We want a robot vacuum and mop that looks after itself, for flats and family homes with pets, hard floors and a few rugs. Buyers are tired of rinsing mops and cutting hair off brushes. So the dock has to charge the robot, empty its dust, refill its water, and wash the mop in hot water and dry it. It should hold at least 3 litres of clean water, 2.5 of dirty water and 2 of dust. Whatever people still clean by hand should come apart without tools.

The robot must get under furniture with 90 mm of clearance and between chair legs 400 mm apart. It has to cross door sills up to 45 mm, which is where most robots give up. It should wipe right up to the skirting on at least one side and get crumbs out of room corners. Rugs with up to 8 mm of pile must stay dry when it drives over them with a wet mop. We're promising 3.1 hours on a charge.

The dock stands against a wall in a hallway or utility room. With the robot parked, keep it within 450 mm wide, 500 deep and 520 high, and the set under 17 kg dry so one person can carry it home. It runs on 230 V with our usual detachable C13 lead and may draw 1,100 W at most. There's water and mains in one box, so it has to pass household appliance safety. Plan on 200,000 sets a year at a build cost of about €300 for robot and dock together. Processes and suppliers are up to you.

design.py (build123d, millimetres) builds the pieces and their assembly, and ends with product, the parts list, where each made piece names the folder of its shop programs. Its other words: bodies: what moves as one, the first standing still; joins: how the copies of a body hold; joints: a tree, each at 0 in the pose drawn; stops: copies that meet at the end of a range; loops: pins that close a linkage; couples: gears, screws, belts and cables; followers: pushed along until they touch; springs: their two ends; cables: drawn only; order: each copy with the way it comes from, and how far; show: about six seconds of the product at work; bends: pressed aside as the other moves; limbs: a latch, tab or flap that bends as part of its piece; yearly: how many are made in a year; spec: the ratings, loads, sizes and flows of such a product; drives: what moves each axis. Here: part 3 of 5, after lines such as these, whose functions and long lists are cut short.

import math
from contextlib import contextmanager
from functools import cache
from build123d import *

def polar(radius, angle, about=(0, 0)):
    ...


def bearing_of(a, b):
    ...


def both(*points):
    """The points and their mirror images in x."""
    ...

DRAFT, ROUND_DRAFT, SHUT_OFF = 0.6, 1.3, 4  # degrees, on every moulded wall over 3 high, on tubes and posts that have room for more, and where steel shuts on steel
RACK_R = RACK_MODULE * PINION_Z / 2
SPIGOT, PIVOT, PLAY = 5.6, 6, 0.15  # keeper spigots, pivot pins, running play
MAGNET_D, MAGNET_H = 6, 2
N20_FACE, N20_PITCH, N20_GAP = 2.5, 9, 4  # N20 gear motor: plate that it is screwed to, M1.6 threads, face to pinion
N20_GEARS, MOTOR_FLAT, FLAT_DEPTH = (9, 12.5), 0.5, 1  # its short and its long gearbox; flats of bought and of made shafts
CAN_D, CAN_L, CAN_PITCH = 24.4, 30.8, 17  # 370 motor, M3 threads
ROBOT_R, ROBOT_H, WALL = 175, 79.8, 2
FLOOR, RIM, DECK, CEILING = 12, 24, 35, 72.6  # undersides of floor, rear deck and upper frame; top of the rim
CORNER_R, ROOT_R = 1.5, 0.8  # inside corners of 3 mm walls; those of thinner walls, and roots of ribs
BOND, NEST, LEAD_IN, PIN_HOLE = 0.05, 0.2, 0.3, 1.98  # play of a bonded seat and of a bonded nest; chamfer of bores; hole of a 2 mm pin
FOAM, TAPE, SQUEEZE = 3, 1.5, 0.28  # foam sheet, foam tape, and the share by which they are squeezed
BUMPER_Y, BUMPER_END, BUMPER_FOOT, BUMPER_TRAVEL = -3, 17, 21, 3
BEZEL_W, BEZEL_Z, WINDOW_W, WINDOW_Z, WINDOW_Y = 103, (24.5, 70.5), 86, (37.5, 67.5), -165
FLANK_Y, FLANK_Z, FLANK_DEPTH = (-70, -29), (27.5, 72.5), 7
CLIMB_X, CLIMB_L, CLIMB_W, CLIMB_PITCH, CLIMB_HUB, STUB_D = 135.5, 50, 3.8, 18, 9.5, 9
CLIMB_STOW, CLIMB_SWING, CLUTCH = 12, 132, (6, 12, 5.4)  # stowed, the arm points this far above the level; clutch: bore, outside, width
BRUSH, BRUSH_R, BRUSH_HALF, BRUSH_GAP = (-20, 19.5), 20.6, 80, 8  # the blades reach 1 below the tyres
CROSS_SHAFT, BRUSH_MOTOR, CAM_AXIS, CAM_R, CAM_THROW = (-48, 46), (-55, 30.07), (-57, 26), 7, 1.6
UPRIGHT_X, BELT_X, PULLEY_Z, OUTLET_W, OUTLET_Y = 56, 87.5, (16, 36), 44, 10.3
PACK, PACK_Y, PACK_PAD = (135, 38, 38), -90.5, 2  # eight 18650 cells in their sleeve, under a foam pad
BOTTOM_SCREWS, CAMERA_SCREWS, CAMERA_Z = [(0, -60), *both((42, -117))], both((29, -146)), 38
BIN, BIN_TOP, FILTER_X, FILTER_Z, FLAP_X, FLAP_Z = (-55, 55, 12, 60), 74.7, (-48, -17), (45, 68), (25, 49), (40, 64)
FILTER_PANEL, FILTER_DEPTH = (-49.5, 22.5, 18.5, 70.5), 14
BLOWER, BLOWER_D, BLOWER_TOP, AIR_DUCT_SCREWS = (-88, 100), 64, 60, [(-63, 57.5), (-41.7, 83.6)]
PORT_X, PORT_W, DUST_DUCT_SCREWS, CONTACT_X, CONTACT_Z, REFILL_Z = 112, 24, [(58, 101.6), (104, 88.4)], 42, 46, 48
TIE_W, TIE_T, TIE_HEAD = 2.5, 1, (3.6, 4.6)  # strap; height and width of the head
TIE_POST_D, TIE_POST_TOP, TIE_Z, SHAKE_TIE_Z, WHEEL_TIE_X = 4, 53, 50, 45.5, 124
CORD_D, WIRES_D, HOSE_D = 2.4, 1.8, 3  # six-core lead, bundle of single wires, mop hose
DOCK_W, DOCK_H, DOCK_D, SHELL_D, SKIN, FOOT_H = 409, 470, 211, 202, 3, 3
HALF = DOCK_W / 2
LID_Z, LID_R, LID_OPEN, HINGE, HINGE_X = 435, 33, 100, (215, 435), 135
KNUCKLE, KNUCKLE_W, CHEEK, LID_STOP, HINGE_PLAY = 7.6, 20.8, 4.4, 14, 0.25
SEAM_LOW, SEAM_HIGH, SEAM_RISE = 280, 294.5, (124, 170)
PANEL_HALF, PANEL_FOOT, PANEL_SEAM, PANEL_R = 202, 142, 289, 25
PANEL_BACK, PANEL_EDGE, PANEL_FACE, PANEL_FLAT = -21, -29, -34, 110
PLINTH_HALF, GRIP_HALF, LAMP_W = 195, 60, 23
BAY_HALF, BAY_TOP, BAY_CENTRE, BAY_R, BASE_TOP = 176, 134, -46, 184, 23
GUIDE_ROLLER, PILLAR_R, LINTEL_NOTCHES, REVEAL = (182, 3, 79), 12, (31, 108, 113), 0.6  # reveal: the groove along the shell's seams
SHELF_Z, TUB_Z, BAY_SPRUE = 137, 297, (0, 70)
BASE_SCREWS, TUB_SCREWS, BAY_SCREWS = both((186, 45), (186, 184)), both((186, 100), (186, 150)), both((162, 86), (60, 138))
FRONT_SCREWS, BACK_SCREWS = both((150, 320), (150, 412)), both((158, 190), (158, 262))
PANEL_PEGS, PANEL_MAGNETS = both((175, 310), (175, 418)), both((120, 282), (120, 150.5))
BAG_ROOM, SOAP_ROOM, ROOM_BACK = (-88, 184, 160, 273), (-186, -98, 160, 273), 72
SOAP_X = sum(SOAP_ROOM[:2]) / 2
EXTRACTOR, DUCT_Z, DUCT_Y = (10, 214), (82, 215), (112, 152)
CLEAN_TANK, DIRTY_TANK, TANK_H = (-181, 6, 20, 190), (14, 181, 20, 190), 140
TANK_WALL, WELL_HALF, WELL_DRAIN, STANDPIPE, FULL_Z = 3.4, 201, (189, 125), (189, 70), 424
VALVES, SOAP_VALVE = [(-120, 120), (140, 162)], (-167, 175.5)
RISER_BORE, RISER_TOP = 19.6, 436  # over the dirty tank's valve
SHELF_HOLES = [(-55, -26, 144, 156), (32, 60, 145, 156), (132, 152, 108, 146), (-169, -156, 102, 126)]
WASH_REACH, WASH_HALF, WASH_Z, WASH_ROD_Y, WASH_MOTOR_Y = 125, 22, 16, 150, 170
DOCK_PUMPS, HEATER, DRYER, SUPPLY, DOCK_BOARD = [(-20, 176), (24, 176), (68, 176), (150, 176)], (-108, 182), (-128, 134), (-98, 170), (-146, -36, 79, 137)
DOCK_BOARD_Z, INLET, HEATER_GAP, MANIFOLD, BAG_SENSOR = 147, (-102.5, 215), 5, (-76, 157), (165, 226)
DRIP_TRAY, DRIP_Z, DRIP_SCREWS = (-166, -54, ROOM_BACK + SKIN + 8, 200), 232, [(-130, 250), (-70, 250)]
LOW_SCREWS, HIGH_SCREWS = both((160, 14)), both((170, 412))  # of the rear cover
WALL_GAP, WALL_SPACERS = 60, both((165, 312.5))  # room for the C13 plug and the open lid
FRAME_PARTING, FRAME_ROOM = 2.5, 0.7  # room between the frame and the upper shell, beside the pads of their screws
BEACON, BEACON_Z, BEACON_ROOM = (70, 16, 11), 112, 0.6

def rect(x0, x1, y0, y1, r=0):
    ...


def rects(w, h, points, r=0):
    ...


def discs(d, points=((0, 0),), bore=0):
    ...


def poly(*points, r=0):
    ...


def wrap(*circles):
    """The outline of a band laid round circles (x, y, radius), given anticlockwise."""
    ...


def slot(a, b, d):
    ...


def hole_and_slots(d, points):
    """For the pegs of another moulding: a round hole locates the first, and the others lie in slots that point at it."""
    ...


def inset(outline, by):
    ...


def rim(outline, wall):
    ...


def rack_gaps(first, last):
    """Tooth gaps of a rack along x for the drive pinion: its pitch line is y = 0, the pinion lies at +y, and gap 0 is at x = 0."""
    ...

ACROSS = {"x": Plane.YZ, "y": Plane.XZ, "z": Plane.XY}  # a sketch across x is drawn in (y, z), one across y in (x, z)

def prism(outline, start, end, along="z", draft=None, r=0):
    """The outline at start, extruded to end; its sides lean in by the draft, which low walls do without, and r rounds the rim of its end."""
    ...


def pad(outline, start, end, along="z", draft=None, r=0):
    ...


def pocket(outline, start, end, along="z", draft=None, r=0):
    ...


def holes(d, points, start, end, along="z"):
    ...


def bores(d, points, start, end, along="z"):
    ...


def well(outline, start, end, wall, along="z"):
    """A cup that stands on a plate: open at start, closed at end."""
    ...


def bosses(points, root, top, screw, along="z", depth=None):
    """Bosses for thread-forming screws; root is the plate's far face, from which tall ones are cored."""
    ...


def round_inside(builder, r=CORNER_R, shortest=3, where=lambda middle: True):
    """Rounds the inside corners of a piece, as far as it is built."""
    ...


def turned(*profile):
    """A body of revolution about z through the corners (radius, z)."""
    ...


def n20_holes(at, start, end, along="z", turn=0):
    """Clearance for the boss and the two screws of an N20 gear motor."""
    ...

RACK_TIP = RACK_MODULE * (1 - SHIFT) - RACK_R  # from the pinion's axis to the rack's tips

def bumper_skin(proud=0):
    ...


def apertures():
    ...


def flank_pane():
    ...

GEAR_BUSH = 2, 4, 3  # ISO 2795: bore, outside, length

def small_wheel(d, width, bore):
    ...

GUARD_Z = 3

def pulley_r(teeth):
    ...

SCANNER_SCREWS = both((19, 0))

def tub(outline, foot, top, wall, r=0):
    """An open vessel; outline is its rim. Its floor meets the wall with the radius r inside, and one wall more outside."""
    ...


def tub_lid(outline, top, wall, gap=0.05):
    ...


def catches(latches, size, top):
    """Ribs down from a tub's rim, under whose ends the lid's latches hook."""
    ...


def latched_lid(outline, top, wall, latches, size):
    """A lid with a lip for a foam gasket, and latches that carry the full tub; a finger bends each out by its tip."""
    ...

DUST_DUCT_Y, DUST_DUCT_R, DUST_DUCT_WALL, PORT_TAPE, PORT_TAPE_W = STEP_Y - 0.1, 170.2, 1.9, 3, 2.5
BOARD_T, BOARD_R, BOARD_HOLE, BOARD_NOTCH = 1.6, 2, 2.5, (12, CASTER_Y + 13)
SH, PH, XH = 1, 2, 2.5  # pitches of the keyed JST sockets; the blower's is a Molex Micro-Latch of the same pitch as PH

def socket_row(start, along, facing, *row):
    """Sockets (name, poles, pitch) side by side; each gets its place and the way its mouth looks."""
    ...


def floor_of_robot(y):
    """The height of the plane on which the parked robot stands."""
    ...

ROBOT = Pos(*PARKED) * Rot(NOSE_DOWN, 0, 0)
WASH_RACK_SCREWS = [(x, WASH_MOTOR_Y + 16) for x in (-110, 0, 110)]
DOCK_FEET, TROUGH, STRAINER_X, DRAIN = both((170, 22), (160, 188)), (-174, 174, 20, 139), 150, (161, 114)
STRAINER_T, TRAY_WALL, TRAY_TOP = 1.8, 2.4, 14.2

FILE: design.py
def make_wash_tray():
    """It stays in the dock and is wiped out through the bay; four pegs hold the end of the drain hose behind the strainer."""
    foot, plan = FOOT_H + SKIN, inset(rect(*TROUGH, 14), 2.55)
    with BuildPart() as tray:
        tub(plan, foot, TRAY_TOP, TRAY_WALL, ROOT_R)
        cheeks = rects(2, 5, [(STRAINER_X + s * (STRAINER_T / 2 + 1.1), y) for s in (1, -1) for y in (TROUGH[2] + 7, TROUGH[3] - 7)])
        pad(discs(3, [polar(5, a, DRAIN) for a in range(45, 360, 90)]) + rects(2, 60, [(x, 92) for x in range(-120, 121, 30)]), foot + TRAY_WALL, 11)
        pad(cheeks, foot + TRAY_WALL, TRAY_TOP - 1.5)
    return tray.part


def make_strainer():
    """A fence of 1 mm slots across the tray, ahead of a 5 mm drain; it is lifted out by the tab at its front end."""
    foot, front, back = FOOT_H + SKIN + TRAY_WALL, TROUGH[2] + 5.1, TROUGH[3] - 5.1
    with BuildPart() as strainer:
        pad(rect(front, back, foot, TRAY_TOP) + rect(front, front + 14, foot + 1, TRAY_TOP + 8, 1), STRAINER_X - STRAINER_T / 2, STRAINER_X + STRAINER_T / 2, "x")
        pocket(rects(1, 4, [(front + y, foot + 2) for y in range(7, round(back - front) - 5, 3)]), STRAINER_X - 1, STRAINER_X + 1, "x")
    return strainer.part

def make_wash_rack():
    foot, half, tips = FOOT_H + SKIN, WASH_REACH + 7, WASH_MOTOR_Y - RACK_TIP
    with BuildPart() as rack:
        pad(rect(-half, half, tips, WASH_MOTOR_Y + 20), foot + 4, foot + 6.5)
        pad(rect(-half, half, tips, tips + 4), foot + 4, foot, draft=0)
        pocket(Pos(0, WASH_MOTOR_Y + RACK_R) * Rot(0, 0, 180) * rack_gaps(-51, 51), foot, foot + 7, draft=0)
        holes(2.4, WASH_RACK_SCREWS, foot, foot + 7)
    return rack.part


WASH_ROD_L = 2 * (WASH_REACH + WASH_HALF + 5)


def make_wash_rod():
    with BuildPart() as rod:
        pad(discs(PIVOT), 0, WASH_ROD_L, draft=0)
    return rod.part


def wash_bore():
    return prism(discs(PIVOT + PLAY, [(WASH_ROD_Y, WASH_Z)]), -WASH_HALF - 1, 60, "x", 0)


WASH_PLATE, WASH_BRUSH, BRUSH_ROWS, WASH_NOZZLE = WASH_Z - 1.25, (-5, 5, 30, 126), (15, -15), (0, 130)


def make_wash_carriage():
    top = WASH_PLATE + N20_FACE
    with BuildPart() as carriage:
        pad(rect(-WASH_HALF, WASH_HALF, 19.5, WASH_MOTOR_Y + 9, 3), WASH_PLATE, top)
        pad(rect(-14, 14, 19.6, 22.2), WASH_PLATE, 11.1)
        pad(discs(10.5, [(WASH_ROD_Y, WASH_Z)]), -WASH_HALF, WASH_HALF, "x", 0)
        for x in BRUSH_ROWS:
            pad(Pos(x, 0) * rim(inset(rect(*WASH_BRUSH), -1.6), 1.6), top, top + 3)
        add(prism(rects(2.2, 96, both((5, 78))), top, 34) & prism(poly((20, 10), (130, 10), (130, floor_of_robot(130) - 0.3), (20, floor_of_robot(20) - 0.3)), -30, 30, "x", 0))
        add(wash_bore(), mode=Mode.SUBTRACT)
        pocket(rect(-WASH_HALF + 9, WASH_HALF - 9, WASH_ROD_Y - 6, WASH_ROD_Y + 6), WASH_Z, WASH_Z + 7, draft=-DRAFT)
        pocket(rect(-WASH_HALF + 9, WASH_HALF - 9, WASH_ROD_Y - 6, WASH_ROD_Y + 6), WASH_Z, WASH_Z - 7, draft=-DRAFT)
        pocket(discs(3, [WASH_NOZZLE]) + rects(5, 14, [(0, y) for y in range(42, 120, 20)], 2), WASH_PLATE, top + 3, draft=0)
        pocket(*n20_holes((0, WASH_MOTOR_Y), WASH_PLATE, top))
    return carriage.part


PORT_Z, PIN_Z, NOZZLE_Z, DRYER_Z = 91, 85.5, 79.8, (33, 38)


def port_outline():
    return rects(42, 52, [(PORT_X, PORT_Z)], 11)


def bay_ports():
    """Dust port, charge pins, refill nozzle and homing beacon, which is bonded to the sill of its window."""
    beacon = rects(BEACON[0] + BEACON_ROOM, BEACON[1] + BEACON_ROOM, [(0, BEACON_Z + BEACON_ROOM / 2)], 3)
    ports = port_outline() + discs(8.05, both((CONTACT_X, PIN_Z)) + [(0, NOZZLE_Z)]) + beacon
    return prism(ports, 40, 190, "y", 0) - prism(discs(2 * BAY_R - 8, [(0, BAY_CENTRE)]), 0, 140, draft=0)


def make_bay():
    ahead, outer = rect(-BAY_HALF - 6, BAY_HALF + 6, 16, 200), discs(2 * BAY_R + 7.2, [(0, BAY_CENTRE)])
    with BuildPart() as bay:
        webs = Sketch() + [slot((x, y), (0.8 * x, 0.7 * y), 14) for x, y in BAY_SCREWS]
        pad(((outer + webs) & rect(-BAY_HALF + 2, BAY_HALF - 2, 4.2, 200)) + (outer & ahead), BAY_TOP, SHELF_Z)
        pad((outer - discs(2 * BAY_R, [(0, BAY_CENTRE)])) & ahead, BAY_TOP, BASE_TOP + 1, draft=0.5)
        pocket(rect(-152, 152, 0, 200), 38, BASE_TOP, draft=-DRAFT)
        pad(discs(6.4, BAY_SCREWS), BAY_TOP, BAY_TOP - 7)
        holes(2.3, BAY_SCREWS, SHELF_Z, SHELF_Z - 8.5)
        add(bay_ports(), mode=Mode.SUBTRACT)
    return bay.part


def dock_mouth():
    return rects(PORT_W, 24, [(PORT_X, DUCT_Z[0])], 3)


DOCK_LIP_R = ROBOT_R - 0.1 + PORT_TAPE * (1 - SQUEEZE)


def make_dust_seal():
    """Its lip follows the robot's tail, and carries a foam tape."""
    mouth = dock_mouth()
    with BuildPart() as seal:
        add(prism(inset(port_outline(), -0.5), 50, 130, "y", 0) & Pos(0, BAY_CENTRE) * prism(discs(2 * BAY_R + 6, bore=2 * BAY_R + 0.6), 0, 140, draft=0))
        add(prism(inset(port_outline(), 5), 50, 130, "y", 0) & Pos(0, BAY_CENTRE) * prism(discs(2 * BAY_R + 2), 0, 140, draft=0), mode=Mode.SUBTRACT)  # sunk inside a rim
        pad(inset(mouth, -PORT_TAPE_W), 60, DUCT_Y[0] + 6, "y", 0)
        pocket(mouth, 50, 130, "y", 0)
        add(ROBOT * prism(discs(2 * DOCK_LIP_R), 0, 90, draft=0), mode=Mode.SUBTRACT)
    return seal.part


def seam_line():
    (y0, y1), low, high = SEAM_RISE, SEAM_LOW, SEAM_HIGH
    with BuildSketch(mode=Mode.PRIVATE) as s:
        Polygon((-5, -5), (SHELL_D + 5, -5), (SHELL_D + 5, high), (y1 - 9, high), (y0 + 9, low), (-5, low), align=None)
        fillet(s.vertices().filter_by(lambda v: 0 < v.X < SHELL_D), 36)
    return s.sketch


DUCT_SLOT = (PORT_X - 16, PORT_X + 16, DUCT_Y[0] + 8, SHELL_D + 1)
PUMP_SCREWS = [(x, y + s * 19) for x, y in DOCK_PUMPS for s in (1, -1)]
HEATER_SCREWS, DRYER_SCREWS, SUPPLY_SCREWS = ([(x + s * half, y) for s in (1, -1)] for (x, y), half in ((HEATER, 62), (DRYER, 33), (SUPPLY, 52)))
DOCK_BOARD_SCREWS = [(x, y) for x in (DOCK_BOARD[0] + 4, DOCK_BOARD[1] - 4) for y in (DOCK_BOARD[2] + 4, DOCK_BOARD[3] - 4)]


def make_lower_shell():
    top, edge = SHELF_Z + SKIN, HALF - 3.9
    sides = [rect(s * edge, s * (HALF + 5), 0, SHELL_D + 1.4) for s in (1, -1)]
    with BuildPart() as shell:
        pad(rect(-HALF, HALF, 4.2, SHELL_D), SHELF_Z, top)
        for side in sides:
            pad(Pos(0, -1.4) * side + side, SHELF_Z, FOOT_H, draft=0.5)
            pad(Pos(0, -1.4) * side + side, SHELF_Z, SEAM_HIGH, draft=0.5)
        add(prism(seam_line() & rect(0, SHELL_D, 0, 300), -HALF, HALF, "x", 0), mode=Mode.INTERSECT)
        round_inside(shell, where=lambda middle: middle.Y > 10)
        # hollow columns down to the base and up to the tank well, and bosses of the machinery
        pad(discs(15, BASE_SCREWS), SHELF_Z, 14, draft=0.6)
        pocket(discs(10.2, BASE_SCREWS), top, 16.5, draft=0.6)
        pad(discs(14, TUB_SCREWS), top, TUB_Z - 10, draft=0.9)
        pad(discs(7, TUB_SCREWS), TUB_Z - 10, TUB_Z)
        pocket(discs(9.4, TUB_SCREWS), SHELF_Z, TUB_Z - 12, draft=0.9)
        holes(2.3, TUB_SCREWS, TUB_Z, TUB_Z - 8.5)
        pad(rects(2, 190, both((172, 101))) + rects(344, 2, [(0, 74)]), top, top + 9)
        pad(discs(6.4, PUMP_SCREWS + HEATER_SCREWS + DRYER_SCREWS), top, DOCK_BOARD_Z - 1.3)
        holes(2.3, PUMP_SCREWS + HEATER_SCREWS + DRYER_SCREWS, SHELF_Z, SHELF_Z + 7.7)
        pad(discs(5, DOCK_BOARD_SCREWS), top, DOCK_BOARD_Z)
        holes(1.7, DOCK_BOARD_SCREWS, DOCK_BOARD_Z, DOCK_BOARD_Z - 6)
        pad(discs(6.4, SUPPLY_SCREWS), top, top + 9)
        holes(2.3, SUPPLY_SCREWS, top + 9, top)
        holes(3.2, BASE_SCREWS, 13, 17)
        pocket(discs(7, [BAY_SPRUE]), SHELF_Z, SHELF_Z + 0.4)  # clears the mark of the sprue
        pocket(discs(3.2, BAY_SCREWS) + rect(*DUCT_SLOT) + [rect(*hole, 3) for hole in SHELF_HOLES] + rect(-169, -149, 188, 210, 3), SHELF_Z, top)
    return shell.part


def front_screw_cores():
    return prism(discs(3.2, FRONT_SCREWS), 12, -30, "y", 0)


SHELL_SPRUE, SPRUE_HOLE = (0, 100), 8


def make_upper_shell():
    floor = TUB_Z + SKIN
    with BuildPart() as shell:
        pad(rect(-HALF, HALF, 0, SHELL_D), SEAM_LOW, LID_Z, draft=0)
        add(prism(seam_line(), -HALF, HALF, "x", 0), mode=Mode.SUBTRACT)
        for side in (1, -1):
            pocket(Pos(0, REVEAL) * seam_line() + rect(-5, SHELL_D + 5, LID_Z - REVEAL, LID_Z), side * HALF, side * (HALF - REVEAL), "x")
        pocket(rect(2.3 - HALF, HALF - 2.3, 6.6, SHELL_D - 2.4), LID_Z, floor, draft=0.5)
        pocket(rect(SKIN - HALF, HALF - SKIN, -5, SHELL_D + 5), SEAM_LOW, TUB_Z)
        pocket(rect(2.9 - HALF, HALF - 2.9, -5, 4 + FRAME_ROOM), TUB_Z, LID_Z, draft=0)
        round_inside(shell, where=lambda middle: abs(middle.X) < HALF - 1 and middle.Y > 6)
        pad(discs(9, FRONT_SCREWS), 4 + FRAME_ROOM, 4, "y")  # the frame seats on these
        holes(SPRUE_HOLE, [SHELL_SPRUE], TUB_Z, floor)  # the sprue is drilled out, and the hole clears the mark of the tank well's
        pocket(discs(3.2, TUB_SCREWS) + discs(10, [WELL_DRAIN, STANDPIPE]) + rects(120, 140, both((108, 115)), 10), TUB_Z, floor)
        pad(discs(6.6, HIGH_SCREWS), SHELL_D, DOCK_D - SKIN, "y", ROUND_DRAFT)
        bores(2.3, HIGH_SCREWS, DOCK_D - SKIN, SHELL_D - 1.1, "y")
        add(front_screw_cores(), mode=Mode.SUBTRACT)
    return shell.part


TANK_FOOT = TUB_Z + SKIN + 3.4
TANK_SPRUES = [(sum(tank[:2]) / 2, 90) for tank in (CLEAN_TANK, DIRTY_TANK)]


def make_tank_well():
    """What is spilt in it runs by a hose to the wash tray; collars keep it from the screws and from the sensors' leads."""
    floor = TUB_Z + SKIN
    with BuildPart() as tank_well:
        tub(rect(-WELL_HALF, WELL_HALF, 11, 198.8, 8), floor, LID_Z - 0.5, TANK_WALL, CORNER_R)
        pad(rim(inset(rect(*CLEAN_TANK, 16), -1), 1.6) + rim(inset(rect(*DIRTY_TANK, 16), -1), 1.6) - discs(17, TUB_SCREWS), TANK_FOOT, TANK_FOOT + 3)
        pad(discs(11, TUB_SCREWS + [STANDPIPE], 7), TANK_FOOT, TANK_FOOT + 10, draft=ROUND_DRAFT)
        pad(discs(6.6, [WELL_DRAIN]), floor, floor - 10, draft=ROUND_DRAFT)
        pocket(discs(4, [WELL_DRAIN]), TANK_FOOT, floor - 10, draft=ROUND_DRAFT)
        holes(3.2, TUB_SCREWS, TUB_Z, TANK_FOOT)
        holes(7, [STANDPIPE], TUB_Z, TANK_FOOT)
        holes(16, VALVES, TUB_Z, TANK_FOOT)
        holes(20.4, VALVES, TANK_FOOT - 1.4, TANK_FOOT)
        pocket(discs(9, TANK_SPRUES), TANK_FOOT, TANK_FOOT - 0.8)  # clear the marks of the tanks' sprues
    return tank_well.part


def drip_screw_cores():
    return prism(discs(3.2, DRIP_SCREWS), DRIP_TRAY[2] + TRAY_WALL + 0.5, DRIP_TRAY[2] - 30, "y", 0)


def make_drip_tray():
    """A roof over inlet, supply and board, which sheds a leak of the clean tank's valve to the side."""
    x0, x1, y0, y1 = DRIP_TRAY
    floor = DRIP_Z + TRAY_WALL
    with BuildPart() as tray:
        pad(rect(*DRIP_TRAY), DRIP_Z, floor)
        pad(rect(*DRIP_TRAY) - rect(x0 - 5, x1 - TRAY_WALL, y0 + TRAY_WALL, y1 - TRAY_WALL), floor, floor + 8)
        round_inside(tray)
        pad(rects(14, TRAY_WALL, [(x, y0 + TRAY_WALL / 2) for x, z in DRIP_SCREWS]), floor, DRIP_SCREWS[0][1] + 5, draft=0.5)
        add(drip_screw_cores(), mode=Mode.SUBTRACT)
    return tray.part


def arch(half, foot, top, r):
    with BuildSketch(mode=Mode.PRIVATE) as s:
        add(rect(-half, half, foot, top))
        fillet(s.vertices().group_by(Axis.Y)[-1], r)
    return s.sketch


def guide_pockets(grow=0):
    x, _, z = GUIDE_ROLLER
    return prism(rects(20 + 2 * grow, 20.6 + 2 * grow, both((x - 0.8, z))), -1, 12.8 + grow, "y")


def guide_mouths():
    """The edges of the pockets lean back on the bay's side, where the mould shuts off."""
    back = 16
    edge = BAY_HALF + (back - FRAME_PARTING) * math.tan(math.radians(SHUT_OFF))
    wedges = [poly((s * 160, FRAME_PARTING), (s * BAY_HALF, FRAME_PARTING), (s * edge, back), (s * 160, back)) for s in (1, -1)]
    return prism(Sketch() + wedges, GUIDE_ROLLER[2] - 13, GUIDE_ROLLER[2] + 13, draft=0)


PEG_D, PEG_END = 5, PANEL_BACK + 3
PEG_SOCKET = PEG_D + 2 * PLAY


def make_dock_frame():
    edge, (x, y, z) = HALF - SKIN - 0.95, GUIDE_ROLLER
    bay = arch(BAY_HALF, 0, BAY_TOP, 4)
    with BuildPart() as frame:
        pad(rect(-edge, edge, BASE_TOP, LID_Z - 0.3) - bay, 1, 4, "y")
        # rims of the pillars, and the plinth that the panels float on
        notches = rects(2, 6, [(nx, BAY_TOP + 2) for nx in LINTEL_NOTCHES])
        pad((arch(edge, 0, BAY_TOP + 4, 1) - arch(edge - 4.2, 0, BAY_TOP - 0.2, PILLAR_R) - notches) & rect(-300, 300, BASE_TOP, 300), 1, -1, "y")
        pad(rects(2.6, BAY_TOP - BASE_TOP, both((BAY_HALF + 1.3, (BAY_TOP + BASE_TOP) / 2))), 4, 15.6, "y")
        plinth = rect(-PLINTH_HALF, PLINTH_HALF, PANEL_FOOT + 3, 500, 20)
        pad(rim(plinth, 2.6) & rect(-300, 300, 0, LID_Z - 0.3), 1, PANEL_BACK + 0.5, "y")
        round_inside(frame, ROOT_R, where=lambda middle: middle.Z > PANEL_FOOT)
        # pockets of the guide rollers
        pad(rect(BAY_HALF, x + 12, z - 13, z + 13) + rect(-BAY_HALF, -x - 12, z - 13, z + 13), 4, 15.6, "y")
        add([guide_pockets(), guide_mouths()], mode=Mode.SUBTRACT)
        # rooms of the dust bag and the detergent tank, bosses and sockets
        for room in (BAG_ROOM, SOAP_ROOM):
            well(rect(*room, 6), 1, ROOM_BACK, SKIN, "y")
        round_inside(frame, where=lambda middle: middle.Z > PANEL_FOOT and middle.Y > 2)
        back = ROOM_BACK + SKIN
        pad(discs(76, [EXTRACTOR], 70), back, back + 9, "y")
        bosses(BACK_SCREWS + DRIP_SCREWS, ROOM_BACK, back + 8, 2.9, "y")
        pad(discs(6.4, FRONT_SCREWS), 1, -7, "y")
        holes(2.3, FRONT_SCREWS, 4, -5, "y")
        pad(hole_and_slots(9.4, PANEL_PEGS) + discs(9.4, PANEL_MAGNETS), PANEL_BACK + 0.5, 1, "y", -DRAFT)
        pocket(discs(5.6, PANEL_MAGNETS) + hole_and_slots(6.6, PANEL_PEGS), 4, PEG_END + 2, "y")
        pocket(hole_and_slots(PEG_SOCKET, PANEL_PEGS), PANEL_BACK + 0.5, PEG_END, "y")
        pocket(hole_and_slots(PEG_SOCKET + 2 * LEAD_IN, PANEL_PEGS), PANEL_BACK + 0.5, PANEL_BACK + 0.5 + LEAD_IN, "y", 45)
        pocket(hole_and_slots(3.4, PANEL_PEGS), PEG_END, PEG_END + 2, "y")
        holes(MAGNET_D + BOND, PANEL_MAGNETS, PANEL_BACK + 0.5, PANEL_BACK + 0.5 + MAGNET_H, "y")
        grille = discs(56, [EXTRACTOR]) - rects(60, 2.5, [(EXTRACTOR[0], EXTRACTOR[1] + k * 9) for k in range(-2, 3)])
        pocket(grille + rects(29, 29, [(PORT_X, DUCT_Z[1])]) + discs(16, [SOAP_VALVE]) + discs(5, [BAG_SENSOR]), ROOM_BACK, back, "y")
        pocket(discs(5.05, [(0, PANEL_SEAM + 1)]), 1, 4, "y")
    return frame.part


def holder_eye():
    return prism(discs(PIN_HOLE, [(0, GUIDE_ROLLER[1])]), -10.1, 40, draft=0)


def make_guide_holder():
    with BuildPart() as holder:
        pad(rects(11.6, 20.2, [(0, 0)]), 10.8, 12.8, "y")
        pad(rects(11.6, 3.3, [(0, 8.45), (0, -8.45)]), 10.8, 0, "y")
        add(holder_eye(), mode=Mode.SUBTRACT)
    return holder.part


def make_guide_roller():
    return small_wheel(15, 13, 2.25)


def hinge_pins(side, play=-0.03):
    return prism(discs(3 + play, [HINGE]), side * (HINGE_X - 17), side * 240, "x", 0)


def make_rear_cover():
    inner, (y, z) = DOCK_D - SKIN, HINGE
    plan = rect(-HALF, HALF, FOOT_H, LID_Z, 1)
    stop = polar(LID_STOP, 90 - LID_OPEN, polar(y - DOCK_D + 0.1, 180 - LID_OPEN, HINGE))  # the open lid's back lies on it
    cheek = discs(KNUCKLE, [HINGE]) + poly((inner + 1, z - 0.3), (y, z - 0.3), (y, z + KNUCKLE / 2), stop, (stop[0], stop[1] - 4), (inner + 1, z - 20))
    with BuildPart() as cover:
        pad(plan, inner, DOCK_D, "y")
        pad(rim(plan, 2.6), inner, SHELL_D + 0.2, "y")
        # columns to the frame, cup of the blower, ribs, vents, cord hooks, inlet and hinge
        pad(rects(2.2, 428, both((80, 219), (125, 219))) + rects(405, 2.2, [(0, z) for z in (30, 110, 145, 290, 335, 385)]), inner, SHELL_D + 0.6, "y")
        round_inside(cover, ROOT_R)
        pad(discs(16, BACK_SCREWS), inner, ROOM_BACK + SKIN + 8, "y")
        pocket(discs(11, BACK_SCREWS), DOCK_D, ROOM_BACK + SKIN + 10.5, "y")
        holes(3.2, BACK_SCREWS, ROOM_BACK, ROOM_BACK + 20, "y")
        pad(discs(10.4, LOW_SCREWS), inner, SHELL_D - 0.05, "y")
        pocket(discs(6.4, LOW_SCREWS), DOCK_D, SHELL_D + 2.5, "y")
        holes(3.2, LOW_SCREWS + HIGH_SCREWS, SHELL_D - 1, DOCK_D, "y")
        pad(discs(76, [EXTRACTOR], 70), inner, 191, "y")
        pad(discs(123, [EXTRACTOR], 114), inner, ROOM_BACK + SKIN + 2, "y", 0.5)
        round_inside(cover, shortest=40, where=lambda middle: abs(middle.Y - inner) < 0.1 and math.dist((middle.X, middle.Z), EXTRACTOR) > 36)
        pocket(rects(12, 12, [(EXTRACTOR[0] - 59, EXTRACTOR[1])]), ROOM_BACK, 146, "y")  # way of the blower's cable
        pocket(rects(3.5, 40, [(EXTRACTOR[0] + k * 8, EXTRACTOR[1]) for k in range(-3, 4)], 1.5) + rects(3.5, 30, [(x, 85) for x in range(-64, 65, 8)], 1.5), inner, DOCK_D, "y")
        pocket(rects(27.5, 20, [INLET], 2), inner, DOCK_D, "y")  # IEC C14
        pad(rects(26, 3, both((170, 240), (170, 160)), 1), DOCK_D, DOCK_D + 8, "y")
        pad(discs(24, WALL_SPACERS), DOCK_D, DOCK_D + WALL_GAP, "y", ROUND_DRAFT)
        pocket(discs(19.4, WALL_SPACERS), inner, DOCK_D + WALL_GAP - 2.5, "y", ROUND_DRAFT)
        cheeks = rects(CHEEK, 50, both(*((HINGE_X + s * ((KNUCKLE_W + CHEEK) / 2 + 0.2), z) for s in (1, -1))))
        add(prism(cheek, -HALF, HALF, "x", 0) & (prism(cheeks, y, inner, "y", 0) + prism(cheeks, y, y + 20, "y")))
        add([hinge_pins(1), hinge_pins(-1)], mode=Mode.SUBTRACT)
    return cover.part


def lid_arch(inside=0):
    return arch(HALF - inside, LID_Z - 10, DOCK_H - inside, LID_R - inside)


def make_lid():
    y, z = HINGE
    with BuildPart() as lid:
        add(prism(lid_arch(), 0, DOCK_D + 1, "y", 0) & prism(rect(-210, 210, -9, DOCK_D), LID_Z, DOCK_H + 1, draft=0.5))
        room = rect(-210, 210, -9, DOCK_D - SKIN)
        add(prism(lid_arch(SKIN + 0.4), -1, DOCK_D, "y", 0) & prism(room, LID_Z, DOCK_H), mode=Mode.SUBTRACT)
        round_inside(lid, ROOT_R)
        ribs = rects(2, 200, both((60, 108), (140, 108))) + rects(340, 2, [(0, 60), (0, 140)])
        pad(ribs, DOCK_H - SKIN, DOCK_H - SKIN - 9)
        pad(rects(2.4, 9, both(*((HINGE_X + s * KNUCKLE_W / 2, DOCK_D - SKIN - 3.5) for s in (1, -1)))), DOCK_H - SKIN, LID_Z + 2)
        for side in (1, -1):
            pad(discs(KNUCKLE, [HINGE]) + rect(DOCK_D - 1, y, z, z + KNUCKLE / 2), side * (HINGE_X - KNUCKLE_W / 2), side * (HINGE_X + KNUCKLE_W / 2), "x", 0)
            add(hinge_pins(side, HINGE_PLAY), mode=Mode.SUBTRACT)
    return lid.part


def make_lid_fascia():
    above = rect(-300, 300, LID_Z + 0.2, 500)
    with BuildPart() as fascia:
        pad(lid_arch(SKIN + 0.4) & above, 1, 4, "y")
        plinth = arch(PLINTH_HALF, 400, DOCK_H - 8, 24)
        pad((rim(plinth, 2.6) & above) - rect(-GRIP_HALF, GRIP_HALF, 400, 500), 1, PANEL_BACK + 2, "y")
        pad(rect(-GRIP_HALF, GRIP_HALF, DOCK_H - 6.5, DOCK_H - 4), 1, -4, "y")
    return fascia.part


def panel_face(thinner=0):
    """The panels' front in plan: flat, and rolling back toward both edges."""
    face, edge = PANEL_FACE + thinner, PANEL_EDGE + thinner
    with BuildSketch() as s:
        with BuildLine():
            Line((-PANEL_FLAT, face), (PANEL_FLAT, face))
            for side in (1, -1):
                TangentArc((side * PANEL_FLAT, face), (side * (PANEL_HALF + 1), edge), tangent=(side, 0))
            Polyline((PANEL_HALF + 1, edge), (PANEL_HALF + 1, 0), (-PANEL_HALF - 1, 0), (-PANEL_HALF - 1, edge))
        make_face()
    return prism(s.sketch, 100, 500, draft=0)


def panel_shell(panel, outline, posts):
    add(prism(outline, PANEL_BACK, PANEL_FACE - 1, "y", 2) & panel_face())
    chamfer([e for e in panel.edges() if e.bounding_box().max.Y < PANEL_EDGE + 1 and not (e.geom_type == GeomType.LINE and abs(abs(e.center().X) - PANEL_FLAT) < 1)], 1.2)
    add(prism(inset(outline, 2.8) - posts, PANEL_BACK, PANEL_FACE - 1, "y") & panel_face(3.9), mode=Mode.SUBTRACT)


def lamp_outline():
    return rect(-LAMP_W / 2, LAMP_W / 2, PANEL_SEAM - 4, PANEL_SEAM + 3.2, 1.5) & rect(-20, 20, PANEL_SEAM + 0.7, 300)


def make_upper_panel():
    with BuildPart() as panel:
        panel_shell(panel, arch(PANEL_HALF, PANEL_SEAM + 0.7, DOCK_H, PANEL_R), discs(8, PANEL_PEGS) + rects(30, 6, [(0, PANEL_SEAM + 2.5)]))
        pad(discs(PEG_D, PANEL_PEGS), PANEL_BACK, PEG_END, "y")
        bores(2.3, PANEL_PEGS, PEG_END, PEG_END - 8.5, "y")
        pocket(lamp_outline(), PANEL_FACE - 1, PANEL_BACK, "y", 0)
    return panel.part


def make_lower_panel():
    outline = Rot(0, 0, 180) * arch(PANEL_HALF, 0.7 - PANEL_SEAM, -PANEL_FOOT, PANEL_R)
    with BuildPart() as panel:
        panel_shell(panel, outline, discs(9.4, PANEL_MAGNETS))
        pad(discs(9.4, PANEL_MAGNETS), PANEL_BACK, PANEL_BACK + 0.5, "y")
        holes(MAGNET_D + BOND, PANEL_MAGNETS, PANEL_BACK + 0.5, PANEL_BACK + 0.5 - MAGNET_H, "y")
        pocket(discs(4.6, PANEL_MAGNETS), PANEL_BACK, PANEL_EDGE, "y")
    return panel.part


def make_light_guide():
    with BuildPart() as guide:
        pad(lamp_outline(), PANEL_FACE + 0.1, PANEL_BACK, "y", 0)
    return guide.part


def duct_outline(inside=0):
    (low, high), (near, far), half = DUCT_Z, DUCT_Y, 14.5 - inside
    ends = 2 * inside
    with BuildSketch(mode=Mode.PRIVATE) as s:
        Polygon((near + 6 - ends, low - half), (far - inside, low - half), (far - inside, high + half), (ROOM_BACK - 6 - ends, high + half), (ROOM_BACK - 6 - ends, high - half), (far - 29 + inside, high - half), (far - 29 + inside, low + half), (near + 6 - ends, low + half), align=None)
        fillet(s.vertices().group_by(Axis.X)[-1], 22 - inside)
    return s.sketch


def make_suction_duct():
    with BuildPart() as duct:
        pad(duct_outline(), PORT_X - 14.5, PORT_X - 12.3, "x")
        pad(duct_outline() - duct_outline(2.4), PORT_X - 12.3, PORT_X + 12.3, "x", 0.5)
        round_inside(duct, ROOT_R)
    return duct.part


def make_suction_duct_cover():
    with BuildPart() as cover:
        pad(duct_outline(), PORT_X + 12.3, PORT_X + 14.5, "x")
        pad(rim(duct_outline(2.25), 1.4) & rect(DUCT_Y[0] + 10, 200, 0, 300), PORT_X + 12.3, PORT_X + 10.3, "x")
    return cover.part


def make_bag_drawer():
    mouth = rect(*BAG_ROOM, 6)
    with BuildPart() as drawer:
        pad(inset(mouth, -1.2), 1, -24, "y", 0.5)
        pad(inset(mouth, TAPE * (1 - SQUEEZE)), 1, 6, "y")
        pocket(inset(mouth, 2.6), 6, -20.6, "y", 0.5, CORNER_R)
    return drawer.part


def make_blower_mount():
    with BuildPart() as mount:
        pad(discs(71.4), 0, 11, draft=0)
        pocket(discs(60.6), 11, 3, draft=0)
        holes(54, [(0, 0)], 0, 3)
    return mount.part


TANK_RIM, TANK_LATCH = TANK_FOOT + TANK_H, (30, 18, 0.9, 2.2)


def tank_latches(size):
    return [(sum(size[:2]) / 2, size[2], -90), (sum(size[:2]) / 2, size[3], 90)]


def big_tank(size, valve):
    with BuildPart() as tank:
        tub(rect(*size, 16), TANK_FOOT, TANK_RIM, TANK_WALL)
        catches(tank_latches(size), TANK_LATCH, TANK_RIM)
        holes(14, [valve], TANK_FOOT, TANK_FOOT + TANK_WALL)
    return tank.part


def big_tank_lid(size):
    x, y = sum(size[:2]) / 2, sum(size[2:]) / 2
    with BuildPart() as lid:
        latched_lid(rect(*size, 16), TANK_RIM, TANK_WALL, tank_latches(size), TANK_LATCH)
        for side in (1, -1):
            well(rects(90, 24, [(x, y + side * 24)], 10), TANK_RIM + TANK_WALL, TANK_RIM - 20, 3)  # grip
        holes(1.5, [(x + 60, y)], TANK_RIM, TANK_RIM + TANK_WALL)  # vent
    return lid.part


def make_clean_tank():
    return big_tank(CLEAN_TANK, VALVES[0])


def make_dirty_tank():
    """It is filled through a riser that ends above the full level, so that it can't run back into the wash tray."""
    floor = TANK_FOOT + TANK_WALL
    with BuildPart() as tank:
        add(big_tank(DIRTY_TANK, VALVES[1]))
        pad(discs(RISER_BORE + 2 * TANK_WALL, VALVES[1:], RISER_BORE), floor, RISER_TOP, draft=0.5)
    return tank.part


def make_clean_tank_lid():
    return big_tank_lid(CLEAN_TANK)


def make_dirty_tank_lid():
    return big_tank_lid(DIRTY_TANK)


SOAP_TANK, SOAP_Z = (SOAP_ROOM[0] + 1.2, SOAP_ROOM[1] - 1.2, -16, ROOM_BACK - 2), (SOAP_ROOM[2] + 3, SOAP_ROOM[3] - 14)


def soap_port():
    return prism(discs(14, [SOAP_VALVE]), SOAP_TANK[3] - 3.2, SOAP_TANK[3] + 30, "y", 0)


def make_detergent_tank():
    with BuildPart() as tank:
        tub(rect(*SOAP_TANK, 6), *SOAP_Z, 2)
        runner = poly((2, SOAP_Z[0]), *((y, SOAP_ROOM[2] + (y - 1) * math.tan(math.radians(DRAFT))) for y in (3, 62)), (63, SOAP_Z[0]))
        for side in (1, -1):
            pad(runner, SOAP_X + side * 27, SOAP_X + side * 29, "x")
        add(soap_port(), mode=Mode.SUBTRACT)
    return tank.part


def make_detergent_lid():
    with BuildPart() as lid:
        tub_lid(rect(*SOAP_TANK, 6), SOAP_Z[1], 2)
        holes(1.5, [(SOAP_X, 50)], SOAP_Z[1], SOAP_Z[1] + 2)  # vent
    return lid.part


DOCK_SOCKETS = {
    **socket_row((-138.5, 131), 0, "+z", ("supply", 6, XH), ("dryer", 3, XH), ("pins", 2, XH), ("wash pump", 2, PH), ("drain pump", 2, PH), ("refill pump", 2, PH), ("dosing pump", 2, PH),
                 ("wash motor", 6, PH), ("beacon", 4, PH)),
    **socket_row((-120, 84), 0, "+z", ("lamp", 2, PH), ("heater sensor", 2, PH), ("clean level", 3, PH), ("dirty level", 3, PH), ("dirty tank", 3, PH), ("tray level", 3, PH), ("bag", 3, PH)),
}


def make_dock_board():
    with BuildPart() as board:
        pad(rect(*DOCK_BOARD, BOARD_R), 0, BOARD_T)
        holes(BOARD_HOLE, DOCK_BOARD_SCREWS, 0, BOARD_T)
    return board.part


# ------------------------------------------------------------------ bought parts, as sold
def stack(*steps, bore=0):
    """A round part of steps (diameter, from, to) along z."""
    with BuildPart() as part:
        for d, start, end in steps:
            pad(discs(d, bore=bore), start, end, draft=0)
    return part.part


def sleeve(bore, outside, width):
    return stack((outside, 0, width), bore=bore)


def pan_screw(d, length, head, height, point):
    with BuildPart() as screw:
        add(turned((0, -length), (0.1 * d if point else 0.38 * d, -length), (d / 2, (0.8 * d if point else 0.12 * d) - length), (d / 2, 0), (head / 2, 0), (head / 2, 0.5 * height), (0.33 * head, height), (0, height)))
        pocket(rects(0.5 * head, 0.12 * head, [(0, 0)]) + rects(0.12 * head, 0.5 * head, [(0, 0)]), height, 0.45 * height)
    return screw.part


def tapping_screw(d, length):
    return pan_screw(d, length, 1.9 * d, 0.83 * d, True)


def dowel(d, length):
    with BuildPart() as pin:
        pad(discs(d), 0, length, draft=0)
        chamfer(pin.edges().filter_by(GeomType.CIRCLE), 0.2)
    return pin.part


def make_e_clip():
    with BuildPart() as clip:
        pad(discs(9, bore=4) - poly((0, 0), (6, -2.2), (6, 2.2)), 0, 0.7)
    return clip.part


GEAR_MOTOR_MICRO_W = 12  # width
GEAR_MOTOR_MICRO_H = 10  # thickness over the flats
GEAR_MOTOR_MICRO_CAN = 15  # motor length behind the gearbox
GEAR_MOTOR_MICRO_SHAFT = 3  # shaft diameter
GEAR_MOTOR_MICRO_FLAT = 2.5  # shaft over its flat
GEAR_MOTOR_MICRO_SHAFT_L = 10  # shaft length from the front
GEAR_MOTOR_MICRO_BOSS = 4  # boss round the shaft, diameter
GEAR_MOTOR_MICRO_BOSS_H = 0.8  # boss height
GEAR_MOTOR_MICRO_APART = 9  # the two M1.6 threads, centre to centre


def make_gear_motor_micro_motor(gearbox, encoder=True):
    end = -gearbox - GEAR_MOTOR_MICRO_CAN
    top = Align.CENTER, Align.CENTER, Align.MAX
    with BuildPart() as motor:
        Box(GEAR_MOTOR_MICRO_W, GEAR_MOTOR_MICRO_H, 1.5, align=top)  # front plate
        with Locations((0, 0, -gearbox + 1)):
            Box(GEAR_MOTOR_MICRO_W, GEAR_MOTOR_MICRO_H, 1, align=top)
        with Locations((GEAR_MOTOR_MICRO_W / 2 - 1.1, 1.1 - GEAR_MOTOR_MICRO_H / 2, -0.5), (1.1 - GEAR_MOTOR_MICRO_W / 2, GEAR_MOTOR_MICRO_H / 2 - 1.1, -0.5)):
            Cylinder(1, gearbox - 1, align=top)  # posts between the plates
        with Locations((-1.8, -1.8, 0.8 - gearbox)):
            Cylinder(2.9, 3.2, align=(Align.CENTER, Align.CENTER, Align.MIN))  # a middle gear
        Cylinder(GEAR_MOTOR_MICRO_BOSS / 2, GEAR_MOTOR_MICRO_BOSS_H, align=(Align.CENTER, Align.CENTER, Align.MIN))
        Cylinder(GEAR_MOTOR_MICRO_SHAFT / 2 + 0.03, 4, mode=Mode.SUBTRACT)
        with Locations((-GEAR_MOTOR_MICRO_APART / 2, 0, 0), (GEAR_MOTOR_MICRO_APART / 2, 0, 0)):
            Cylinder(0.8, 4, mode=Mode.SUBTRACT)
        with BuildSketch(Plane.XY.offset(-gearbox)):
            Circle(GEAR_MOTOR_MICRO_W / 2)
            Rectangle(GEAR_MOTOR_MICRO_W + 1, GEAR_MOTOR_MICRO_H, mode=Mode.INTERSECT)
        extrude(amount=-GEAR_MOTOR_MICRO_CAN)
        with Locations((0, 0, end)):
            Cylinder(2.5, 1, align=top)  # rear bearing
        with Locations((-4, 0, end), (4, 0, end)):
            Box(0.4, 1.8, 3, align=top)  # terminals
        if encoder:
            with Locations((0, 0, end - 0.9)):
                Box(11, 5.4, 0.8, align=top)  # board of the Hall sensors
            with Locations((0, 0, end - 1.6)):
                Cylinder(2.2, 1.4, align=top)  # magnet
    return motor.part

def make_gear_motor_micro_shaft():
    with BuildPart() as shaft:
        with Locations((0, 0, -4.5)):
            Cylinder(GEAR_MOTOR_MICRO_SHAFT / 2, GEAR_MOTOR_MICRO_SHAFT_L + 4.5, align=(Align.CENTER, Align.CENTER, Align.MIN))
        with Locations((0, GEAR_MOTOR_MICRO_FLAT - GEAR_MOTOR_MICRO_SHAFT / 2, GEAR_MOTOR_MICRO_BOSS_H + 0.2)):
            Box(GEAR_MOTOR_MICRO_SHAFT, GEAR_MOTOR_MICRO_SHAFT, GEAR_MOTOR_MICRO_SHAFT_L, align=(Align.CENTER, Align.MIN, Align.MIN), mode=Mode.SUBTRACT)
        with BuildSketch(Plane.XY.offset(-4.5)):
            Circle(3.3)
            with PolarLocations(3.5, 22):
                Rectangle(0.9, 0.5)  # teeth of the last gear
        extrude(amount=2.8)
    return shaft.part


def d_shaft(d, start, end, flat_from):
    with BuildPart() as shaft:
        pad(discs(d), start, end, draft=0)
        pocket(rect(-d, d, d / 2 - MOTOR_FLAT, d), flat_from, end, draft=0)
    return shaft.part


def can_motor(shaft, encoder=False):
    """Size 370."""
    d, length = CAN_D, CAN_L
    with BuildPart() as motor:
        pad(discs(d), 0, -length, draft=0)
        chamfer(motor.edges().filter_by(GeomType.CIRCLE), 0.6)
        pad(discs(6.4), 0, 1.7)
        pad(discs(6.4) + rects(0.5, 2.2, both((d / 2 - 3, 0))), -length, -length - 2)
        if encoder:
            pad(discs(d - 4), -length - 2, -length - 3)
            pad(discs(12), -length - 3, -length - 4.7)
        pocket(discs(shaft + 0.06), 2, -3, draft=0)
        pocket(discs(d - 8), -3, 3 - length, draft=0)
        holes(3, both((CAN_PITCH / 2, 0)), 0, -3.2)
    return motor.part


def can_rotor(shaft, length, flat=0):
    with BuildPart() as rotor:
        pad(discs(shaft), -3.1, length, draft=0)
        pad(discs(CAN_D - 8.6), -3.1, 3.1 - CAN_L, draft=0)
        if flat:
            pocket(rect(-shaft, shaft, shaft / 2 - MOTOR_FLAT, shaft), length - flat, length, draft=0)
    return rotor.part


def make_climb_motor():
    with BuildPart() as motor:
        pad(discs(22), 0, -19, draft=0)
        pad(discs(21.8), -19, -44, draft=0)
        pad(discs(12), 0, 2)
        pad(discs(18), -44, -46)  # encoder
        holes(4.06, [(0, 0)], 2, -6)
        holes(2, both((CLIMB_PITCH / 2, 0)), 0, -4)
    return motor.part


def belt_band():
    small, large = (pulley_r(z) for z in PULLEY_Z)
    apart = math.dist(BRUSH, CROSS_SHAFT)
    with BuildPart() as belt:  # its teeth are left off
        pad(wrap((0, 0, small + 0.7), (apart, 0, large + 0.7)) - wrap((0, 0, small), (apart, 0, large)), 0, 6, draft=0)
    return belt.part


def block(size, r=0, ears=0, ear_z=(0, 2), hole=3.2):
    """A boxed unit that stands on z = 0, with screw ears at both ends of x."""
    with BuildPart() as unit:
        pad(rects(*size[:2], [(0, 0)], r), 0, size[2], draft=0)
        if ears:
            pad(slot((-ears, 0), (ears, 0), 2.6 * hole) - discs(hole, both((ears, 0))), *ear_z, draft=0)
    return unit.part


def inner_ring(bore, outside, width):
    return stack((bore + 0.32 * (outside - bore), 0, width), bore=bore)


def outer_ring(bore, outside, width):
    """With its balls and shields."""
    with BuildPart() as ring:
        pad(discs(outside, bore=bore + 0.32 * (outside - bore) + 0.1), 0, width, draft=0)
        for face, floor in ((0, 0.3), (width, width - 0.3)):
            pocket(discs(outside - 0.3 * (outside - bore)), face, floor)
    return ring.part


def make_foot():
    with BuildPart() as foot:
        add(turned((0, -3), (4.2, -3), (5, 0), (0, 0)))
    return foot.part


def girth(d, top, z, draft):
    """The diameter of a drafted post at the height z."""
    return d + 2 * (top - z) * math.tan(math.radians(draft))


POST_GIRTH, BOSS_GIRTH = girth(TIE_POST_D, TIE_POST_TOP, TIE_Z, DRAFT), girth(2.2 * 2.9, CEILING, TIE_Z, ROUND_DRAFT)
TIES = {  # the diameter that it is drawn round, the bearing of its head, and the diameter and bearing of each lead under it
    "Boss tie": (BOSS_GIRTH, 270, [(CORD_D, 45), (CORD_D, 135)]),
    "Wheel motor tie": (CAN_D, 180, [(CORD_D, 146), (CORD_D, 214)]),
    "Shake motor tie": (CAN_D, 180, [(WIRES_D, 0), (HOSE_D, 47)]),
    "Shake post tie": (POST_GIRTH, 180, [(WIRES_D, 0), (HOSE_D, 180)]),
    "Reach post tie": (POST_GIRTH, 215, [(CORD_D, 135)]),
    "Post tie": (POST_GIRTH, 180, [(WIRES_D, 0)]),
}


def under_tie(name):
    """The leads that a tie holds, as circles (x, y, radius)."""
    core, _, leads = TIES[name]
    return [(*polar((core + d) / 2, at), d / 2) for d, at in leads]


def cable_tie(name):
    """Drawn tight, with its tail cut off."""
    (core, head_at, _), leads = TIES[name], under_tie(name)
    bundle = [(0, 0, core / 2), *leads]
    if len(leads) > 1 and math.dist(leads[0][:2], leads[1][:2]) > core:
        bundle.insert(2, bundle[0])
    foot = max(polar(math.hypot(x, y), bearing_of((0, 0), (x, y)) - head_at)[0] + r for x, y, r in bundle) + TIE_T / 2
    with BuildPart() as tie:
        pad(wrap(*((x, y, r + TIE_T) for x, y, r in bundle)) - wrap(*bundle), -TIE_W / 2, TIE_W / 2)
        height, width = TIE_HEAD
        pad(Rot(0, 0, head_at) * rect(foot, foot + height, -width / 2, width / 2, 0.6), -width / 2, width / 2, draft=0)
    return tie.part


def make_filter():
    """A pleated panel before a shallow room, whose collar plugs into the bin's port."""
    x0, x1, z0, z1 = FILTER_PANEL
    panel, port, back = rect(*FILTER_PANEL, 2), rect(*FILTER_X, *FILTER_Z, 2), BIN[3] - 2.4
    with BuildPart() as pleats:
        pad(panel, back - FILTER_DEPTH, back, "y", 0)
        pad(inset(port, -0.02), back, BIN[3] - 0.4, "y", 0)
        pocket(inset(panel, 1.5), back - 4.5, back - 1.2, "y", 0)
        pocket(inset(port, 1.2), back - 2, BIN[3], "y", 0)
        pocket(rects(1.4, z1 - z0 - 4, [(x0 + k, (z0 + z1) / 2) for k in range(3, round(x1 - x0) - 1, 3)]), back - FILTER_DEPTH, back - 5.5, "y", 0)
    return pleats.part


def make_gear_bush():
    """Its bore closes to 2.02 as it is pressed in."""
    bore, outside, length = GEAR_BUSH
    return stack((outside + 0.025, 0, length), bore=bore + 0.04)


def lid_gasket(outline, top, wall):
    """It lies round the lid's lip, and is squeezed between lip and tub."""
    with BuildPart() as gasket:
        pad(rim(inset(outline, wall - TAPE * SQUEEZE / 2), TAPE), top - 0.2, top - 3)
    return gasket.part


def make_roller_pin():
    r = CLUTCH[0] / 2
    with BuildPart() as pin:
        add(turned((0, 0), (r - LEAD_IN, 0), (r, LEAD_IN), (r, CLIMB_HUB), (r + 1.5, CLIMB_HUB), (r + 1.5, CLIMB_HUB + 1.5), (0, CLIMB_HUB + 1.5)))
    return pin.part


def make_brush_stud():
    """Its stem is pressed into the side spindle, and the side brush snaps over its head."""
    with BuildPart() as stud:
        add(turned((0, -3), (1.3, -3), (2.1, -2.2), (2.1, -1.9), (1.5, -1.4), (1.5, 0), (1, 0), (1, 6.5), (0, 6.5)))
    return stud.part


def make_guard_lip():
    """Behind the rollers it wipes the floor, and catches what they flick."""
    y = BRUSH[0] + 15.4
    with BuildPart() as lip:
        pad(poly((y, GUARD_Z), (y + 2.3, GUARD_Z), (y + 2.3, 2.3), (y + 0.7, 2.3), (y, 0), (y - 0.6, 0)), -BRUSH_HALF, BRUSH_HALF, "x", 0)
    return lip.part


def make_refill_valve():
    """Its flange bears on the outside of the wall, and its funnel leads the dock's nozzle in."""
    with BuildPart() as valve:
        add(turned((0.8, 0), (1.4, 0), (1.4, 4), (4.7, 4), (4.7, 9.8), (6.5, 9.8), (6.5, 10.8), (4.2, 10.8), (2.7, 9.8), (0.8, 9.8)))
    return valve.part


def make_drawer_tape():
    with BuildPart() as tape:
        pad(rim(inset(rect(*BAG_ROOM, 6), -TAPE * SQUEEZE), TAPE), 1.2, 6, "y", 0)
    return tape.part


def make_port_tape():
    port = rects(PORT_W, FLAP_Z[1] - FLAP_Z[0], [(PORT_X, sum(FLAP_Z) / 2)])
    with BuildPart() as tape:
        pad(inset(port, -PORT_TAPE_W) - port, 110, 160, "y", 0)
        add(prism(discs(2 * (DUST_DUCT_R + PORT_TAPE), bore=2 * DUST_DUCT_R), 0, 90, draft=0), mode=Mode.INTERSECT)
    return tape.part


def make_dock_tape():
    with BuildPart() as tape:
        pad(inset(dock_mouth(), -PORT_TAPE_W) - dock_mouth(), 60, 130, "y", 0)
        add(ROBOT * prism(discs(2 * DOCK_LIP_R, bore=2 * (DOCK_LIP_R - PORT_TAPE)), 0, 90, draft=0), mode=Mode.INTERSECT)
    return tape.part


def make_spray_nozzle():
    """Its fan of water looks toward -y."""
    with BuildPart() as nozzle:
        pad(discs(3.04), 0, -N20_FACE)
        pad(discs(6), 0, 6, draft=0)
        pad(discs(2.6, [(0, 3.5)]), 0, 7, "y", 0)
        holes(1.2, [(0, 3.5)], -3, 7, "y")
    return nozzle.part


def make_tank_valve():
    with BuildPart() as valve:
        add(turned((4.05, 0), (7.03, 0), (7.03, 3.4), (9.5, 3.4), (9.5, 5), (6.5, 5), (6.5, 22), (0, 22), (0, 13), (4.05, 13)))
        holes(5, [(0, 10)], -7, 7, "x")
    return valve.part


def valve_seat(barb, bore):
    return stack((barb, -19, -11), (15.9, -11, -1.4), (20, -1.4, 0), (8, 0, 7), bore=bore)


def make_manifold():
    with BuildPart() as manifold:
        pad(rects(32, 10, [(0, 0)], 2), 0, 10, draft=0)
        pad(discs(3, [(x, 0) for x in range(-12, 13, 8)], 2), 10, 18, draft=0)  # barbs
    return manifold.part


def make_battery():
    with BuildPart() as pack:
        pad(rects(PACK[1], PACK[2], [(0, PACK[2] / 2)], 9.2), -PACK[0] / 2, PACK[0] / 2, "x", 0)
    return pack.part


def make_camera():
    front = WINDOW_Y + 2 + BUMPER_TRAVEL + 0.4
    with BuildPart() as unit:
        pad(rect(-41, 41, CAMERA_Z, 68, 3), front + 1.5, front + 9.5, "y", 0)
        pad(inset(apertures(), 1) + rects(9, 9, both((30, 60)), 2), front + 1.5, front, "y")
        pad(rects(8, 10, [(x, y - 1) for x, y in CAMERA_SCREWS], 2) - discs(2.4, CAMERA_SCREWS), CAMERA_Z, CAMERA_Z + 2)
    return unit.part


def make_flank_sensor():
    with BuildPart() as unit:
        pad(flank_pane(), -145, -176, "x", 0)
        add(bumper_skin(1.6 - FLANK_DEPTH), mode=Mode.INTERSECT)
        add(bumper_skin(-FLANK_DEPTH - 6), mode=Mode.SUBTRACT)
    return unit.part


def make_slot_sensor():
    with BuildPart() as unit:
        pad(rects(10, 8, [(0, 0)]), 0, 10, draft=0)
        pocket(rects(3.2, 9, [(0, 0)]), 10, 3, draft=0)
    return unit.part


def make_blower():
    foot = DECK + WALL + 1
    with BuildPart() as blower:
        pad(discs(36), foot, foot + 6, draft=0)
        pad(discs(BLOWER_D) + rect(-BLOWER_D / 2, -8, 0, 22), foot + 6, BLOWER_TOP, draft=0)
        pocket(discs(BLOWER_D - 4) + rect(2 - BLOWER_D / 2, -10, 0, 27), foot + 8, BLOWER_TOP - 1.5, draft=0)
        holes(22, [(0, 0)], BLOWER_TOP - 2, BLOWER_TOP)
        holes(3.06, [(0, 0)], foot + 1, foot + 8)
    return blower.part


def make_impeller():
    foot = DECK + WALL + 1
    with BuildPart() as impeller:
        pad(discs(3), foot + 1.1, foot + 9, draft=0)
        pad(discs(50), foot + 8.5, foot + 10)
        pad(Sketch() + [Rot(0, 0, a) * poly((8, 0), (22, 9), (21.5, 10), (7.5, 1)) for a in range(0, 360, 40)], foot + 10, BLOWER_TOP - 2.5, draft=0)
    return impeller.part


def make_scanner_base():
    with BuildPart() as base:
        pad(discs(44), 0, 14, draft=0)
        holes(6.1, [(0, 0)], 14, 6)
        holes(2, SCANNER_SCREWS, 0, 4)
    return base.part


def make_scanner_head():
    with BuildPart() as head:
        pad(discs(6), 6.1, 15, draft=0)
        pad(discs(38), 14.5, 29.5, draft=0)
        holes(8, both((6, 23)), -20, -14, "y")
    return head.part


PUMP_NIPPLE = (13, -11.5)


def pump_unit(barb, motor):
    """Hangs from, or stands on, its foot at z = 0."""
    with BuildPart() as pump:
        pad(slot((0, -19), (0, 19), 8) - discs(3.2, [(0, -19), (0, 19)]), 0, 2)
        pad(rects(34, 31, [(0, 0)], 4), 0, 22, draft=0)
        pad(discs(motor), 22, 58, draft=0)
        pad(discs(barb, both(PUMP_NIPPLE)), 22, 30, draft=0)  # barbs
    return pump.part


def make_mop_pump():
    with BuildPart() as pump:
        pad(slot((0, -18), (0, 18), 6.5) - discs(2.4, [(0, -18), (0, 18)]), 0, 2)
        pad(rects(24, 26, [(0, 0)], 5), 0, 14, draft=0)
        pad(discs(15.5), 14, 36, draft=0)
        pad(discs(2.4, both((9, 9))), 14, 20, draft=0)  # barbs
    return pump.part


def make_heater():
    with BuildPart() as heater:
        add(block((100, 30, 36), 4, 62))
        pad(discs(7, [(0, 16)]), -56, 56, "x", 0)  # push-in hose fittings
    return heater.part


def make_dryer():
    """Fan above, heater below it, and an outlet that blows under the bay's wall, along the wet face of the lifted mop."""
    with BuildPart() as dryer:
        add(block((54, 40, 56), 6, 33))
        pad(rects(30, 22, [(-14, -9)], 3), 56, SHELF_Z - DRYER_Z[0], draft=0)
        pocket(rect(-27, -1, SHELF_Z - DRYER_Z[1], SHELF_Z), -21, -6, "y", 0)
        holes(34, [(0, 28)], 21, 14, "y")
    return dryer.part


def make_extractor():
    with BuildPart() as blower:
        for d, start, end in ((62, 0, 10), (108, 10, 48), (78, 48, 108), (62, 108, 127)):
            pad(discs(d), start, end, draft=0)
        holes(36, [(0, 0)], 0, 14)
    return blower.part


def make_dust_bag():
    x0, x1, z0, z1 = BAG_ROOM
    with BuildPart() as bag:
        pad(rect(x0 + 3, x1 - 3, z0 + 3, z1 - 3, 18), ROOM_BACK - 3, -20.6, "y", 0, 2)
        pocket(rect(x0 + 4, x1 - 4, z0 + 4, z1 - 4, 17), ROOM_BACK - 4, -19.6, "y", 0, 1)
        pad(rects(60, 60, [(PORT_X, DUCT_Z[1])], 4), ROOM_BACK - 3, ROOM_BACK, "y")
        pocket(rects(29, 29, [(PORT_X, DUCT_Z[1])]), ROOM_BACK - 6.5, ROOM_BACK, "y", 0)
    return bag.part


def make_wash_brush():
    with BuildPart() as brush:
        pad(poly((WASH_BRUSH[2], WASH_PLATE + N20_FACE), (WASH_BRUSH[3], WASH_PLATE + N20_FACE), *((y, floor_of_robot(y) - 0.1) for y in WASH_BRUSH[:1:-1])), *WASH_BRUSH[:2], "x", 0)
    return brush.part


def make_inlet():
    with BuildPart() as inlet:
        pad(rects(31, 24, [(0, 0)], 2), 0, 3)
        pad(rects(27.5, 20, [(0, 0)], 2), 0, -16, draft=0)
        pad(poly((-10.6, -3), (10.6, -3), (10, -7), (-10, -7)), -4, 4, "x", 0)
        pocket(poly((-12, -8), (12, -8), (12, 3), (7, 8), (-7, 8), (-12, 3)), 3, -13, draft=0)
        pins = rects(2, 4, [(0, 2), *both((7, -2))])
        pad(pins, -13, -1, draft=0)
        pad(pins, -16, -24, draft=0)
    return inlet.part


# ------------------------------------------------------------------ layout: each copy's place, body, joins and step of assembly
WAYS = {s + a: Vector(*(float(s + "1") * (a == b) for b in "xyz")) for s in "+-" for a in "xyz"}
PLACES, BODIES, JOINS, JOINTS, STOPS, COUPLES, DRIVES, SPRINGS, LOOPS, CABLES = {}, {"dock": []}, [], [], [], [], [], [], [], []
BENCHES = [{"steps": [], "body": "dock", "frame": Location(), "travel": 500}]


def seat(way, level, at=(0, 0), turn=0):
    """A place whose z looks along the way, at a level, point and turn as in a sketch across that axis."""
    plane = ACROSS[way[1]].offset(-level if way[1] == "y" else level)
    return Plane(plane.from_local_coords((*at, 0)), plane.from_local_coords((*polar(1, turn), 0)) - plane.origin, WAYS[way]).location


def leaning(x, z, draft):
    """The place of a drafted wall across x, which passes through x at the height z."""
    return Pos(x, 0, z) * Rot(0, draft, 0) * Pos(0, 0, -z)


def point(at, frame=None):
    return [round(v, 3) for v in ((frame or BENCHES[-1]["frame"]) * Pos(*at)).position]


def heading(way, frame=None):
    frame = frame or BENCHES[-1]["frame"]
    return [round(v, 5) for v in (frame * Pos(WAYS.get(way, way))).position - frame.position]


def step(names, way):
    moves = {"path": [heading(move) for move in way]} if isinstance(way, list) else {"from": heading(way), "travel": BENCHES[-1]["travel"]}
    BENCHES[-1]["steps"].append({"put": names, **(moves if BENCHES[-1]["steps"] else {})})


def lay(name, place, body=None):
    PLACES.setdefault(name, []).append(BENCHES[-1]["frame"] * place)
    copy = f"{name}-{len(PLACES[name])}"
    BODIES.setdefault(body or BENCHES[-1]["body"], []).append(copy)
    return copy
